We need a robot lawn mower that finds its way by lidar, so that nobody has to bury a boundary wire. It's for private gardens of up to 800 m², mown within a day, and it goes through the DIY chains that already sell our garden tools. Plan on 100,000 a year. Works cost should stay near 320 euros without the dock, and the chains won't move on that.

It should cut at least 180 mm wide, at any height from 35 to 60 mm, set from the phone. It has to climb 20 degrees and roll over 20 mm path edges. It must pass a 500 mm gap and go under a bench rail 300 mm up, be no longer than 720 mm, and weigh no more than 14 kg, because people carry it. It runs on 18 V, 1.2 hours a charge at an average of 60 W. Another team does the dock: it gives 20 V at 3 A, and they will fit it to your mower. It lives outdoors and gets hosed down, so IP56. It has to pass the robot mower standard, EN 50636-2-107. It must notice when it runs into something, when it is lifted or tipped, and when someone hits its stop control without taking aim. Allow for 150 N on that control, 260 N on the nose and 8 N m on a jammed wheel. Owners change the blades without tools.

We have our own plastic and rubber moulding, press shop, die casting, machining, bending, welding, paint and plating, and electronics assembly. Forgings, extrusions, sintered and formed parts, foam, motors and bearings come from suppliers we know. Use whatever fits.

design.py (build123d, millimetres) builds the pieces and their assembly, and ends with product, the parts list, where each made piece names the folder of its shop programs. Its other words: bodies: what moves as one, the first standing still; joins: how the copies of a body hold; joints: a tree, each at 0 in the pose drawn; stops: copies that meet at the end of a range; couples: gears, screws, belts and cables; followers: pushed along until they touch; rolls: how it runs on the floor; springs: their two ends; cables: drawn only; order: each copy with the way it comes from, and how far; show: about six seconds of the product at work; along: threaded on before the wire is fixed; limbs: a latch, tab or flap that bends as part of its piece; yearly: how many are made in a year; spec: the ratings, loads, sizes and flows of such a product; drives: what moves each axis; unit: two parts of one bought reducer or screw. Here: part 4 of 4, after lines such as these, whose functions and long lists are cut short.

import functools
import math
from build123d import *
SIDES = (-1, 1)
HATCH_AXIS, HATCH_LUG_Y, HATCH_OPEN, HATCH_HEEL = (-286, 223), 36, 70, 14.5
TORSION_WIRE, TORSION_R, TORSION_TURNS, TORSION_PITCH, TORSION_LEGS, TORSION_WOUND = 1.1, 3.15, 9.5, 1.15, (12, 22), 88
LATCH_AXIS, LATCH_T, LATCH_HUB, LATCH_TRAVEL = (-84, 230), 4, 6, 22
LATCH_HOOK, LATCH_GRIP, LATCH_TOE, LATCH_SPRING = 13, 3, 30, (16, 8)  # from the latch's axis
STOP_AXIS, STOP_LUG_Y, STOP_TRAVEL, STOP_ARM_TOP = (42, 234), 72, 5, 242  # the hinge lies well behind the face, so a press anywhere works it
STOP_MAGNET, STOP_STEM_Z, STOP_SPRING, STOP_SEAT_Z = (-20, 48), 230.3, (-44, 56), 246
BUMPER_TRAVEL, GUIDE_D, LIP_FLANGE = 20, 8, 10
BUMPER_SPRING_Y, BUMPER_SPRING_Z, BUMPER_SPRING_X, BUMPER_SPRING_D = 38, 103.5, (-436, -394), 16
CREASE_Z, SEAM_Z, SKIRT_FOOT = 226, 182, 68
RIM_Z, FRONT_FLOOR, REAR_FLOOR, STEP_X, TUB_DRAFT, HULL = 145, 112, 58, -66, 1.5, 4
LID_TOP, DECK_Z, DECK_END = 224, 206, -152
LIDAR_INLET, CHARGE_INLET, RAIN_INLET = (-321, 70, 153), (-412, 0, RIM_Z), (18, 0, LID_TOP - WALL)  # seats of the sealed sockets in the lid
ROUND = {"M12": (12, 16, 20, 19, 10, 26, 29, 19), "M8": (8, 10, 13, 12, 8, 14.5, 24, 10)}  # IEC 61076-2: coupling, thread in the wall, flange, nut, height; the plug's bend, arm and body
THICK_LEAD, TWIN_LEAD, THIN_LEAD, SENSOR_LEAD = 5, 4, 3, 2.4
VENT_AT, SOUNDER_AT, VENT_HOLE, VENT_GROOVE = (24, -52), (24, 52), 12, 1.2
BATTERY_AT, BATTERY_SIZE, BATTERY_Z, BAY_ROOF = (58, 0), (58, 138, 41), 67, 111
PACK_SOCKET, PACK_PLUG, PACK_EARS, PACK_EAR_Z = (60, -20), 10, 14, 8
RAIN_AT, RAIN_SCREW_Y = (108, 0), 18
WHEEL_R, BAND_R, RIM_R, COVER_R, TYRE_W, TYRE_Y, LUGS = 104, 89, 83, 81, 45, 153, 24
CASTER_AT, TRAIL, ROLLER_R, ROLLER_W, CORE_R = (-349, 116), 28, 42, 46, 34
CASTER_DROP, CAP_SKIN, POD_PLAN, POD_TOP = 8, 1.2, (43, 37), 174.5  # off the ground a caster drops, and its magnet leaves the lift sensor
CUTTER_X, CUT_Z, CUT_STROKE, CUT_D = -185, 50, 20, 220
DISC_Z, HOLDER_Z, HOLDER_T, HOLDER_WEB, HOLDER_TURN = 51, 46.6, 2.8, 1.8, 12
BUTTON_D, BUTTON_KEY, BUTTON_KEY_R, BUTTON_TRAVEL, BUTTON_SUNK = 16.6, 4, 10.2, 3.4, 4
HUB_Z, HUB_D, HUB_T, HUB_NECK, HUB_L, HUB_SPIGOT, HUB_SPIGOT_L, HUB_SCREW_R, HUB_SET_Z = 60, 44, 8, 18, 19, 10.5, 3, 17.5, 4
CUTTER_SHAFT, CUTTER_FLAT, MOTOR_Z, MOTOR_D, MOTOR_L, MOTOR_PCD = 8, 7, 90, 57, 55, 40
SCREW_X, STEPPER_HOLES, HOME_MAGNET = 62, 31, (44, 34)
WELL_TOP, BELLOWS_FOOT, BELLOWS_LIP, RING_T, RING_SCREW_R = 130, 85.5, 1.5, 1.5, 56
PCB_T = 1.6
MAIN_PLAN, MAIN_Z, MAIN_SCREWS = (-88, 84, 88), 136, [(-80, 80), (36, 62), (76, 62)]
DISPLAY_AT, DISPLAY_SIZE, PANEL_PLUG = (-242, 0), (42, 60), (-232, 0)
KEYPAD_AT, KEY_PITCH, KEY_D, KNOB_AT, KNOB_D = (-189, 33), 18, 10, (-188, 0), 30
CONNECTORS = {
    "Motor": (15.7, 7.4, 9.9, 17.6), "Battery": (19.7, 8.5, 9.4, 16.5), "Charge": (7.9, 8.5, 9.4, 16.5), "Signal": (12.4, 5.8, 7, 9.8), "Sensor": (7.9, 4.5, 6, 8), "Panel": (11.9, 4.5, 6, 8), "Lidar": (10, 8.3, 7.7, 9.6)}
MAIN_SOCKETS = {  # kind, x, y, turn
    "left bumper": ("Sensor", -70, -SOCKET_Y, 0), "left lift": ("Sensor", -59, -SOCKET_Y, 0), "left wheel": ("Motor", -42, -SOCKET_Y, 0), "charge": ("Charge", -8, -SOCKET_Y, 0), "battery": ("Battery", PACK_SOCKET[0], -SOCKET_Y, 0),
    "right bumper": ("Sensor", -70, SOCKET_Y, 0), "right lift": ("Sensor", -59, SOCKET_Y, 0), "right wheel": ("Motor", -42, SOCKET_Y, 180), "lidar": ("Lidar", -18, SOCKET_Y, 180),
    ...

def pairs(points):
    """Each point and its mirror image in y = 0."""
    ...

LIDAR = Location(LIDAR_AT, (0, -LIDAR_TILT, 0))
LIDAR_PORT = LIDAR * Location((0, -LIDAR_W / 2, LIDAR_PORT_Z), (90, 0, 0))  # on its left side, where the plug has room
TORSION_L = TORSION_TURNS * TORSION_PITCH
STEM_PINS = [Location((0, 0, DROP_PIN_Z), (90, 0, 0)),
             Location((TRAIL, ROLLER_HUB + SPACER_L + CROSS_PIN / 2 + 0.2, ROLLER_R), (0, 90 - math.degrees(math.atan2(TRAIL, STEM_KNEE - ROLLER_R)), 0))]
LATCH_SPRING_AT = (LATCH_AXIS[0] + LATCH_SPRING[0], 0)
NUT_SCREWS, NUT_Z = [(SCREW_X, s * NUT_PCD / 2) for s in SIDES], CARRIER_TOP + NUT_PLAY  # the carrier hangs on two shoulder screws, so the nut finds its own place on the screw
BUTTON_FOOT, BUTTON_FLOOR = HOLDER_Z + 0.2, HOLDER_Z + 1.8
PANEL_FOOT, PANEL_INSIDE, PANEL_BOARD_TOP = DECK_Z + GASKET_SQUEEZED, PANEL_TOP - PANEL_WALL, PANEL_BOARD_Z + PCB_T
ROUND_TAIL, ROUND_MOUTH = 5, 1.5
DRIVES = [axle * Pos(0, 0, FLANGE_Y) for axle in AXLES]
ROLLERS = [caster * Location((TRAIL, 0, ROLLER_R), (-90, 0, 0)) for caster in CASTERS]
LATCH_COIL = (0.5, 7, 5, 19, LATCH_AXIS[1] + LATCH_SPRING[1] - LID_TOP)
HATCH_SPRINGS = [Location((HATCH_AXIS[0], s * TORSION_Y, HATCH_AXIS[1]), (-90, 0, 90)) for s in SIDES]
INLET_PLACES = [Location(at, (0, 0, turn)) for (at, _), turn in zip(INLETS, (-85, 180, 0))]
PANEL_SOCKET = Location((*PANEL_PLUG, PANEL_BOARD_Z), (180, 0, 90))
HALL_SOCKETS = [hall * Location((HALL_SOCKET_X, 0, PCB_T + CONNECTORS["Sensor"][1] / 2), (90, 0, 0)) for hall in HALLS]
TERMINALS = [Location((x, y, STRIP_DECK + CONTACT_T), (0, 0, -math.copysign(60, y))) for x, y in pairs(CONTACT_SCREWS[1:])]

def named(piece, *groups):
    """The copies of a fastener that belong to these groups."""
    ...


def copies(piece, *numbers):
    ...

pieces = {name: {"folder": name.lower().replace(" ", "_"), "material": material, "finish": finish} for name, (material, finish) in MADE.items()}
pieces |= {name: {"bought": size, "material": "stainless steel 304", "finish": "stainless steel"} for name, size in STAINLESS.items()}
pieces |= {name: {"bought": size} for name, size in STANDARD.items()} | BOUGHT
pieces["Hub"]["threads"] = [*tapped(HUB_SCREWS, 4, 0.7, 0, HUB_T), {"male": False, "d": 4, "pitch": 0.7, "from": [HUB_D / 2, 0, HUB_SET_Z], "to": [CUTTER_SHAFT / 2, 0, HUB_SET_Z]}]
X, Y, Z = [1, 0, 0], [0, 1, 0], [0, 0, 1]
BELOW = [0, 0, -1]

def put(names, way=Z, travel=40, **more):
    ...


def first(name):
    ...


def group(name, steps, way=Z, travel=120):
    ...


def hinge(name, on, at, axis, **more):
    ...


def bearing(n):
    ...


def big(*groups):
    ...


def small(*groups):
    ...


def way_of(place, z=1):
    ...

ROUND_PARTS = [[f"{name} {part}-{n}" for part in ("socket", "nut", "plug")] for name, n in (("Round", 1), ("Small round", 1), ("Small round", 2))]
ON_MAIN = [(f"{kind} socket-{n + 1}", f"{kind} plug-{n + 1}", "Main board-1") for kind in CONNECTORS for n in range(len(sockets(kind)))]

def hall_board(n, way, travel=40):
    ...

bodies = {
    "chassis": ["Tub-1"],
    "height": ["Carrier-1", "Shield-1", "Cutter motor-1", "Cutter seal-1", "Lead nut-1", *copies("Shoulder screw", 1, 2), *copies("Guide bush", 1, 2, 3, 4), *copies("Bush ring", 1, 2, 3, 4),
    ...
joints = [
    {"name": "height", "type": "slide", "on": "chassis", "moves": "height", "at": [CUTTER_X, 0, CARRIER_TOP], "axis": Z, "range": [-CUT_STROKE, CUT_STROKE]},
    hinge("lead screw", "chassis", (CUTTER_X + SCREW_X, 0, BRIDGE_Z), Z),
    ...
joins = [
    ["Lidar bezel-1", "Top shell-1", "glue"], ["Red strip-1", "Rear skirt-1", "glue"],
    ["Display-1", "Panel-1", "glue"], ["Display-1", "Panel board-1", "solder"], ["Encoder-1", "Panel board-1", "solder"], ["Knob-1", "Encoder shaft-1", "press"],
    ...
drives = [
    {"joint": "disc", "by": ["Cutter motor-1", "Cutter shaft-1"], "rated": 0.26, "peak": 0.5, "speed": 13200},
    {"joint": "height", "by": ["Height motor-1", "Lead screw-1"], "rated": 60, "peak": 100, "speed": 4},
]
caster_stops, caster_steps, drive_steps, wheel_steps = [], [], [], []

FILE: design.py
for n, (side, s) in enumerate(zip(("left", "right"), SIDES), 1):
    out, back, left, near, far = [0, s, 0], [0, -s, 0], [0, -1, 0], 2 * n - 1, 2 * n
    wheel, stem, keeper, cap, magnet = f"Wheel-{n}", f"Caster stem-{n}", f"Caster keeper-{n}", f"Stem cap-{n}", named("Magnet", f"{side} caster")
    bodies[f"{side} wheel"] = [f"{piece}-{n}" for piece in ("Wheel", "Wheel insert", "Tyre", "Wheel cover", "Hub cap", "Wheel washer", "Wheel screw", "Wheel shaft", "Wheel bearing inner")] + small(side)
    bodies[f"{side} caster"] = [stem, cap, *magnet, f"Axle cap-{n}", f"Roller sleeve-{n}", *(copy for piece in ("Cross pin", "Caster bearing inner", "Caster spacer") for copy in copies(piece, near, far))]
    bodies[f"{side} roller"] = [f"Roller-{n}", f"Tread-{n}", *copies("Caster bearing outer", near, far)]
    joints += [hinge(f"{side} wheel", "chassis", DRIVES[n - 1].position, [0, -1, 0]),
               {**hinge(f"{side} caster", "chassis", (CASTER_AT[0], s * CASTER_AT[1], FRONT_FLOOR), Z), "type": "turn-slide", "range": [-CASTER_DROP, 0], "lifted": True},
               hinge(f"{side} roller", f"{side} caster", ROLLERS[n - 1].position, [0, -1, 0])]
    caster_stops += [{"joint": f"{side} caster.slide", "at": 0, "between": [cap, "Tub-1"]}, {"joint": f"{side} caster.slide", "at": -CASTER_DROP, "between": [f"Cross pin-{near}", f"Swivel bush-{far}"]}]
    joins += [[wheel, f"Wheel insert-{n}", "overmould"], [f"Tyre-{n}", wheel, "overmould"], [f"Tread-{n}", f"Roller-{n}", "overmould"], [f"Hub cap-{n}", f"Wheel cover-{n}", "snap"],
              [f"Wheel bearing outer-{n}", f"Drive flange-{n}", "press"], [f"Wheel seal-{n}", f"Drive flange-{n}", "press"], [f"Wheel bearing inner-{n}", f"Wheel shaft-{n}", "press"],
              [cap, stem, "press"], [*magnet, stem, "magnet"], [f"Axle cap-{n}", stem, "press"],
              *([f"{piece}-{k}", seat, "press"] for piece, seat in (("Cross pin", stem), ("Swivel bush", keeper), ("Caster bearing outer", f"Roller-{n}")) for k in (near, far))]
    drives.append({"joint": f"{side} wheel", "by": [f"Wheel gearbox-{n}", f"Wheel shaft-{n}"], "rated": 4, "peak": 8, "speed": 335})
    caster_steps += [  # tread, tyre and wheel are moulded over their cores, not pushed on
        *group(f"{side} caster", [
            first(stem), put(f"Cross pin-{far}", way_of(STEM_PINS[1]), 20),
            *group(f"{side} keeper", [first(keeper), put(f"Swivel bush-{near}", BELOW), put(f"Swivel bush-{far}")], Z, 70),
            put(f"Cross pin-{near}", way_of(STEM_PINS[0]), 20), put(magnet, Z, 20), put(cap, Z, 20)], BELOW),
        put(big(f"{side} caster"), BELOW, 110), put(f"Caster spacer-{near}", left, 35),
        *group(f"{side} roller", [first(f"Roller-{n}"), put(f"Tread-{n}", Y, 60), put(bearing(near), Y), put(f"Roller sleeve-{n}", left), put(bearing(far), left)], left, 42),
        put(f"Caster spacer-{far}", left, 15), put(f"Axle cap-{n}", left, 15)]
    drive_steps += [
        *group(f"{side} drive", [
            first(f"Drive flange-{n}"), put([f"Wheel bearing outer-{n}", f"Wheel bearing inner-{n}"], back), put(f"Flange O-ring-{n}", back),
            put([f"Wheel gearbox-{n}", f"Wheel motor-{n}", f"Wheel shaft-{n}"], back, 60), put(named("Sealing washer", side), out), put(named("Screw M4", side), out), put(f"Wheel seal-{n}", out)], out),
        put(big(side), out)]
    wheel_steps += [
        *group(f"{side} wheel", [first(f"Wheel insert-{n}"), put(wheel, out), put(f"Tyre-{n}", out, 60), put(f"Wheel cover-{n}", out), put(small(side), back, 50)], out, 80),
        put(f"Wheel washer-{n}", out), put(f"Wheel screw-{n}", out), put(f"Hub cap-{n}", out)]

order = [
    first("Tub-1"), put("Pack socket-1"), put(small("pack")),
    *group("bumper", [
        first("Bumper-1"), put(named("Magnet", "bumper")), put(copies("Bumper spring", 1, 2)), put("Band-1"), put(small("band"), BELOW, 50), put("Lip-1", BELOW), put(small("lip"), BELOW)], BELOW, 160),
    put(copies("Guide washer", 1, 2, 3, 4), BELOW, 70), put(big("guides"), BELOW, 70), *caster_steps, *drive_steps, *wheel_steps,
    put("Bellows-1", BELOW, 80), put("Bellows ring-1"), put(small("ring")), put(copies("Guide rod", 1, 2)),
    *group("height unit", [
        first("Bridge-1"), put(["Height motor-1", "Lead screw-1"], Z, 80), put(named("Screw M3", "stepper"), BELOW), *hall_board(5, BELOW), put(small("home"), BELOW),
        put("Lead nut-1", BELOW, 44, lead=2, at=[CUTTER_X + SCREW_X, 0, NUT_Z]),  # it is spun up the screw while it is still free
        *group("carrier", [
            first("Carrier-1"), put(copies("Guide bush", 1, 2), BELOW), put(copies("Bush ring", 1, 2), BELOW), put(copies("Guide bush", 3, 4)), put(copies("Bush ring", 3, 4)), put(named("Magnet", "home")),
            put(["Cutter motor-1", "Cutter shaft-1"], Z, 120), put(named("Sealing washer", "motor"), BELOW), put(named("Cutter screw", "motor"), BELOW), put("Cutter seal-1", BELOW)], BELOW, 80),
        put(copies("Shoulder screw", 1, 2), BELOW)], Z, 170),
    put(big("bridge"), Z, 90), *(step for n in (1, 2, 6, 7) for step in hall_board(n, Z)), put(small("bumper", "lift")),
    *group("main board", [first("Main board-1"), put([socket for socket, _, _ in ON_MAIN]), put(copies("Standoff", 1, 2, 3, 4)), put(named("Screw M3", "under"), BELOW)]),
    put(small("main")), put("Navigation module-1"), put(named("Screw M3", "over")), put([plug for _, plug, _ in ON_MAIN]), put("Lid seal-1", Z, 100),
    *group("lid", [
        first("Lid-1"), put([socket for socket, _, _ in ROUND_PARTS], BELOW, 100), put([nut for _, nut, _ in ROUND_PARTS]),
        *group("vent", [first("Vent-1"), put("Vent O-ring-1", BELOW, 10)], Z, 40), *group("sounder", [first("Sounder-1"), put("Vent O-ring-2", BELOW, 10)], Z, 40),
        *hall_board(3, BELOW, 90), *hall_board(4, BELOW, 90), put(small("stop"), BELOW, 90), put("Panel gasket-1"),
        *group("panel", [
            first("Panel board-1"), put("Panel socket-2", BELOW), put("Display-1"), put(["Encoder-1", "Encoder shaft-1"]), put("Encoder O-ring-1"), put(copies("Keypad", 1, 2)), put("Panel-1"), put(small("board"), BELOW), put("Knob-1")]),
        put(small("panel"), BELOW, 80), put("Panel plug-2", BELOW, 80)]),
    put(big("lid")),
    *group("lidar", [first("Lidar bracket-1"), put(["Lidar-1", "Lidar dome-1"]), put(copies("Lidar screw", 1, 2, 3, 4), way_of(LIDAR, -1))]),
    put(small("bracket")), put("Round plug-2", way_of(LIDAR_PORT), 12),
    *group("nose strip", [first("Nose strip-1"), put(copies("Charging contact", 1, 2)), put(copies("Ring terminal", 1, 2)), put(copies("Wave washer", 1, 2)), put(small("contacts"))]),
    put(big("strip")),
    *group("rear skirt", [first("Rear skirt-1"), put("Red strip-1", X), put("Rain probe-1"), put(small("rain"))], [1, 0, 0]),
    put(big("skirt")), put([plug for _, _, plug in ROUND_PARTS]), put([*copies("Stop spring", 1, 2), "Latch spring-1"]), put("Latch-1"), put("Hinge pin-5", [0, -1, 0], 30),
    *group("stop bar", [first("Stop bar-1"), put(named("Magnet", "stop"), BELOW)]), put(copies("Guide washer", 5, 6)), put(big("tabs")),
    put(copies("Hatch spring", 1, 2)), {"put": ["Hatch-1"], "path": [[-LATCH_GRIP - 0.6, 0, 0], [0, 0, 40]]},
    put(copies("Hinge pin", 1, 3), [0, -1, 0], 30), put(copies("Hinge pin", 2, 4), Y, 30),
    *group("shell", [first("Top shell-1"), put("Rear cover-1", BELOW), put(small("shell"), BELOW)], Z, 220),
    put(big("nose"), BELOW, 110), put(small("links"), BELOW), put("Lidar bezel-1", way_of(LIDAR)),
    *group("battery", [first("Battery-1"), put(copies("Battery pad", 1, 2))], BELOW, 70), *group("battery cover", [first("Battery cover-1"), put("Battery gasket-1")], BELOW, 40),
    put(big("battery"), BELOW), put("Rear guard-1", BELOW, 70), put(big("guard"), BELOW),
    put("Shield-1", BELOW, 80), put(small("shield"), BELOW), put("Hub-1", BELOW), put("Set screw-1", X, 25),
    *group("disc", [
        first("Disc-1"), put(copies("Blade pin", 1, 2, 3)), put(copies("Blade", 1, 2, 3), BELOW),
        put("Blade holder-1", BELOW, turn={"at": [CUTTER_X, 0, HOLDER_Z], "axis": Z, "angle": -HOLDER_TURN}), put("Release button-1"), put("Button spring-1")], BELOW, 60),
    put(named("Cutter screw", "disc"), BELOW),
]


def run(d, *corners, body="chassis"):
    """The points of a cable along its corners, each rounded to a little over three diameters."""
    points = [Vector(corner) for corner in corners]
    ways = [(b - a).normalized() for a, b in zip(points, points[1:])]
    spots = [(points[0], ways[0])]
    for point, a, b in zip(points[1:], ways, ways[1:]):
        radius, half = 3.25 * d, math.radians(a.get_angle(b)) / 2
        spots += [(point - a * (radius * math.tan(half)), a), (point + (b - a).normalized() * (radius / math.cos(half) - radius), (a + b).normalized()), (point + b * (radius * math.tan(half)), b)]
    return [[body, [round(v, 2) for v in point], [round(v, 3) for v in way]] for point, way in spots + [(points[-1], ways[-1])]]


def lead(d, *corners, finish="black rubber", start=()):
    return {"d": d, "finish": finish, "through": [*start, *run(d, *corners)]}


def out_of(place, *spots):
    return [(place * Pos(*spot)).position for spot in spots]


def into(name, z, shift=0):
    """From height z down into a plug on the main board."""
    kind, x, y, _ = MAIN_SOCKETS[name]
    return (x + shift, y, z), (x + shift, y, MAIN_Z + PCB_T + CONNECTORS[kind][3])


def over_edge(name, y, low, high, shift=0):
    """Up beside the main board and over its edge."""
    x = MAIN_SOCKETS[name][1] + shift
    return (x, y, low), (x, math.copysign(min(abs(y), 110), y), high), *into(name, high, shift)


def from_round(place, size, length):
    *_, bend, arm, _ = ROUND[size]
    return out_of(place, (arm, 0, ROUND_MOUTH + bend), (arm + length, 0, ROUND_MOUTH + bend))


def under_inlet(at, z):
    return (*at[:2], at[2] - ROUND_TAIL), (*at[:2], z)


def from_hall(n, length):
    mated = CONNECTORS["Sensor"][3]
    return out_of(HALL_SOCKETS[n - 1], (0, 0, mated), (0, 0, mated + length))


# Rails: battery 18 V (21 V full), 12 A peak, through a 15 A fuse and the main switch, two contacts a pole; 5 V 3 A and 3.3 V 0.5 A, made on the main board from battery or dock.
# The power key closes the main switch and the controller holds it; switched off, nothing but the pack's own protection draws current, and the motor bridges are dead.
# Dock: 20 V, limited to 3 A, through a 5 A fuse. It wakes the controller even if the pack is flat; this closes the charge switch by the pack's thermistor, and a step-up charger (2 A, with the lidar off) fills the pack to 21 V.
# Wheel motors (3.5 A peak each) and cutter motor (5 A peak): a three-phase bridge each; one 8-core lead carries the phases (0.75 mm2) and the Hall sensors. The bridges brake by shorting the phases.
# Height motor (1 A): stepper driver, 4 cores. Lidar (18 V 0.4 A through a 2 A fuse and a switch, Ethernet): 8 cores, passed on to the navigation module (5 V 1.2 A) on its stacking header.
# Panel (5 V 0.15 A, serial, power key): 5 cores. Bumper, stop, lift and home sensors and rain probe (3.3 V): 3 cores each, to the controller's inputs. Sounder (3.3 V): 2 cores.
# Stop bar: each of its two sensors must stay within a window. A press, a lost magnet or a broken core pulls the enable line of all motor drivers low, without the controller.
# Lift: both casters down pull the same line low; one that stays down, or a tilt that the navigation module reports, makes the controller stop the disc.
# Wheels that drive while the lidar sees no headway make it stop the whole mower, since no sensor feels what the comb stops.
# The controller then brakes, and keeps the drives off until the panel starts them again.
# Lidar, charging contacts and rain probe plug into sealed sockets in the lid, so each is changed with the hull shut. On the main board no plug fits the socket of another voltage.
cables = [
    lead(THICK_LEAD, (PACK_SOCKET[0], PACK_SOCKET[1] - 8, BAY_ROOF + 13), *over_edge("battery", -110, BAY_ROOF + 13, 172), finish="red rubber"),
    *[lead(THICK_LEAD, (-20, s * 48, WHEEL_R), (-42, s * 48, WHEEL_R), *over_edge(f"{side} wheel", s * 110, WHEEL_R, 173)) for side, s in zip(("left", "right"), SIDES)],
    lead(THICK_LEAD, (-240, 106, 160), (-150, 106, 160), (-104, 80, 174), *into("cutter", 174),  # a free loop takes the stroke
         start=run(THICK_LEAD, (CUTTER_X - 4, 3, MOTOR_Z + MOTOR_L), (CUTTER_X - 4, 3, 166), (CUTTER_X - 48, 22, 166), body="height")),
    lead(THIN_LEAD, (CUTTER_X + SCREW_X + 21, -12, 205), *into("height", 205)),
    lead(THICK_LEAD, *from_round(LIDAR_PORT, "M12", 20), *from_round(INLET_PLACES[0], "M12", 22)[::-1]),
    lead(TWIN_LEAD, *under_inlet(LIDAR_INLET, 133), (-280, 117, 139), (-48, 117, 139), *over_edge("lidar", 108, 139, 173)),
    *[lead(THIN_LEAD, *out_of(terminal, (16, 0, 2), (26, 0, 2)), (-424, s * 60, 161), (-449, s * 26, 161), *((p + Vector(0, s * 1.5, 0)) for p in from_round(INLET_PLACES[1], "M8", 13)[::-1]), finish=finish)
      for terminal, s, finish in zip(TERMINALS, SIDES, ("red rubber", "black rubber"))],
    lead(TWIN_LEAD, *under_inlet(CHARGE_INLET, 126.5), (-370, -25, 126.5), (-320, -70, 139), (-280, -117, 139), *over_edge("charge", -117, 139, 170)),
    *[lead(SENSOR_LEAD, *from_hall(n, 4), (-378, y, 126), (-320, y, 126), (-278, s * 109, 126), *over_edge(f"{side} bumper", s * 109, 126, 156))
      for n, side, s in ((1, "left", -1), (2, "right", 1)) for y in [from_hall(n, 0)[0].Y]],
    *[lead(SENSOR_LEAD, *from_hall(n, 9), (x, s * 99, 132), (-320, s * 92, 132), (-280, s * 110, 132), (-140, s * 110, 132), (-110, s * 114, 132), *over_edge(f"{side} lift", s * 114, 132, 156))
      for n, side, s in ((6, "left", -1), (7, "right", 1)) for x in [from_hall(n, 0)[0].X]],
    *[lead(SENSOR_LEAD, *from_hall(n, 10), *into(f"{side} stop", 204)) for n, side in ((3, "left"), (4, "right"))],
    lead(SENSOR_LEAD, (*SOUNDER_AT, LID_TOP + 2), (*SOUNDER_AT, 204), *into("sounder", 192)),
    lead(SENSOR_LEAD, *from_hall(5, 26), (-132, 80, 186), (-100, 72, 186), *into("home", 186)),
    lead(THIN_LEAD, *out_of(PANEL_SOCKET, (0, 0, CONNECTORS["Panel"][3]), (0, 0, 22)), (PANEL_PLUG[0], -60, 189), (-228, -104, 165), (-150, -104, 165), (-98, -74, 175), *into("panel", 175)),
    lead(THIN_LEAD, (RAIN_AT[0] - 6, 0, SEAM_Z + 2), (81, 0, SEAM_Z + 2), (57, 0, 222), *from_round(INLET_PLACES[2], "M8", 12)[::-1]),
    lead(SENSOR_LEAD, *under_inlet(RAIN_INLET, 198), *into("rain", 186)),
]
product = {
    "name": "Lidar robot lawn mower",
    "yearly": 100000,
    "pieces": pieces,
    "bodies": bodies,
    "joins": joins,
    "joints": joints,
    "drives": drives,
    "couples": [{"follows": "lead screw", "drive": "height", "ratio": -180, "between": ["Lead screw-1", "Lead nut-1"], "unit": True}],
    "stops": [
        {"joint": "height", "at": -CUT_STROKE, "between": ["Carrier-1", "Tub-1"]}, {"joint": "height", "at": CUT_STROKE, "between": ["Carrier-1", "Bridge-1"]},
        {"joint": "bumper", "at": 0, "between": ["Bumper-1", "Tub-1"]}, {"joint": "bumper", "at": BUMPER_TRAVEL, "between": ["Bumper-1", "Tub-1"]},
        {"joint": "hatch", "at": 0, "between": ["Hatch-1", "Lid-1"]}, {"joint": "hatch", "at": HATCH_OPEN, "between": ["Hatch-1", "Lid-1"]},
        {"joint": "latch", "at": LATCH_TRAVEL, "between": ["Latch-1", "Lid-1"]}, *caster_stops,
        {"joint": "stop bar", "at": 0, "between": ["Stop bar-1", "Guide washer-5"]}, {"joint": "stop bar", "at": STOP_TRAVEL, "between": ["Stop bar-1", "Lid-1"]},
        {"joint": "button", "at": 0, "between": ["Release button-1", "Disc-1"]}, {"joint": "button", "at": BUTTON_TRAVEL, "between": ["Release button-1", "Hub-1"]},
    ],
    "followers": [{"joint": "latch", "between": ["Latch-1", "Stop bar-1"], "toward": -1}],
    "limbs": [  # each key dips straight on its web and presses the switch under it
        {"name": f"key {2 * n + k - 1}", "of": f"Keypad-{n}", "box": [[x - KEY_D / 2 - 1, -KEY_D / 2 - 1, 5], [x + KEY_D / 2 + 1, KEY_D / 2 + 1, 15]],
         "at": [x, -3 * KEY_D, PANEL_INSIDE - PANEL_BOARD_TOP - 0.5], "axis": [-1, 0, 0], "range": [0, 1.1]}
        for n in (1, 2) for k, x in enumerate((-KEY_PITCH / 2, KEY_PITCH / 2))],

    "springs": [
        *[{"copy": f"Bumper spring-{n}", "from": ["bumper", [BUMPER_SPRING_X[0], s * BUMPER_SPRING_Y, BUMPER_SPRING_Z]], "to": ["chassis", [BUMPER_SPRING_X[1], s * BUMPER_SPRING_Y, BUMPER_SPRING_Z]]} for n, s in enumerate(SIDES, 1)],
        *[{"copy": f"Stop spring-{n}", "from": ["chassis", [x, y, LID_TOP]], "to": ["stop bar", [x, y, STOP_SEAT_Z]]} for n, (x, y) in enumerate(pairs([STOP_SPRING]), 1)],
        {"copy": "Latch spring-1", "from": ["chassis", [*LATCH_SPRING_AT, LID_TOP]], "to": ["latch", [*LATCH_SPRING_AT, LID_TOP + LATCH_COIL[4]]]},
        *[{"copy": f"Hatch spring-{n}", **{end: [body, list((place * Pos(-s * TORSION_R, -leg, s * TORSION_L / 2)).position)] for end, body, s, leg in zip(("from", "to"), ("chassis", "hatch"), SIDES, TORSION_LEGS)}}
          for n, place in enumerate(HATCH_SPRINGS, 1)],
        {"copy": "Button spring-1", "from": ["button", [CUTTER_X, 0, BUTTON_FLOOR]], "to": ["disc", [CUTTER_X, 0, HUB_Z]]},
        {"copy": "Bellows-1", "from": ["height", [CUTTER_X, 0, BELLOWS_FOOT]], "to": ["chassis", [CUTTER_X, 0, WELL_TOP + BELLOWS_LIP]]},
    ],
    "rolls": {"along": [-1, 0, 0], "wheels": [["left wheel", "Tyre-1"], ["right wheel", "Tyre-2"], ["left roller", "Tread-1"], ["right roller", "Tread-2"]]},
    "cables": cables,
    "order": order,
    "show": [
        {"move": {"height": -CUT_STROKE}, "seconds": 0.8},
        {"move": {"roll": 700, "disc": 2880}, "seconds": 2.2, "steady": True},
        {"move": {"bumper": BUMPER_TRAVEL}, "seconds": 0.3},
        {"move": {"bumper": 0, "roll": 400, "left caster.turn": 180, "right caster.turn": 180, "disc": 4320, "height": CUT_STROKE}, "seconds": 1.4},
        {"move": {"stop bar": STOP_TRAVEL}, "seconds": 0.3},
        {"move": {"hatch": HATCH_OPEN}, "seconds": 0.6},
        {"move": {"stop bar": 0, "knob": 90}, "seconds": 0.5},
    ],
    "spec": {
        "size": [643, 436.5, 261], "grams": 12600, "volts": 18, "watts": 60, "run_hours": 1.2,
        "ip": 56,
        "loads": [{"joint": "left wheel", "newton_metres": 8}, {"joint": "bumper", "newtons": 260}, {"joint": "stop bar", "newtons": 150}],
    },
}
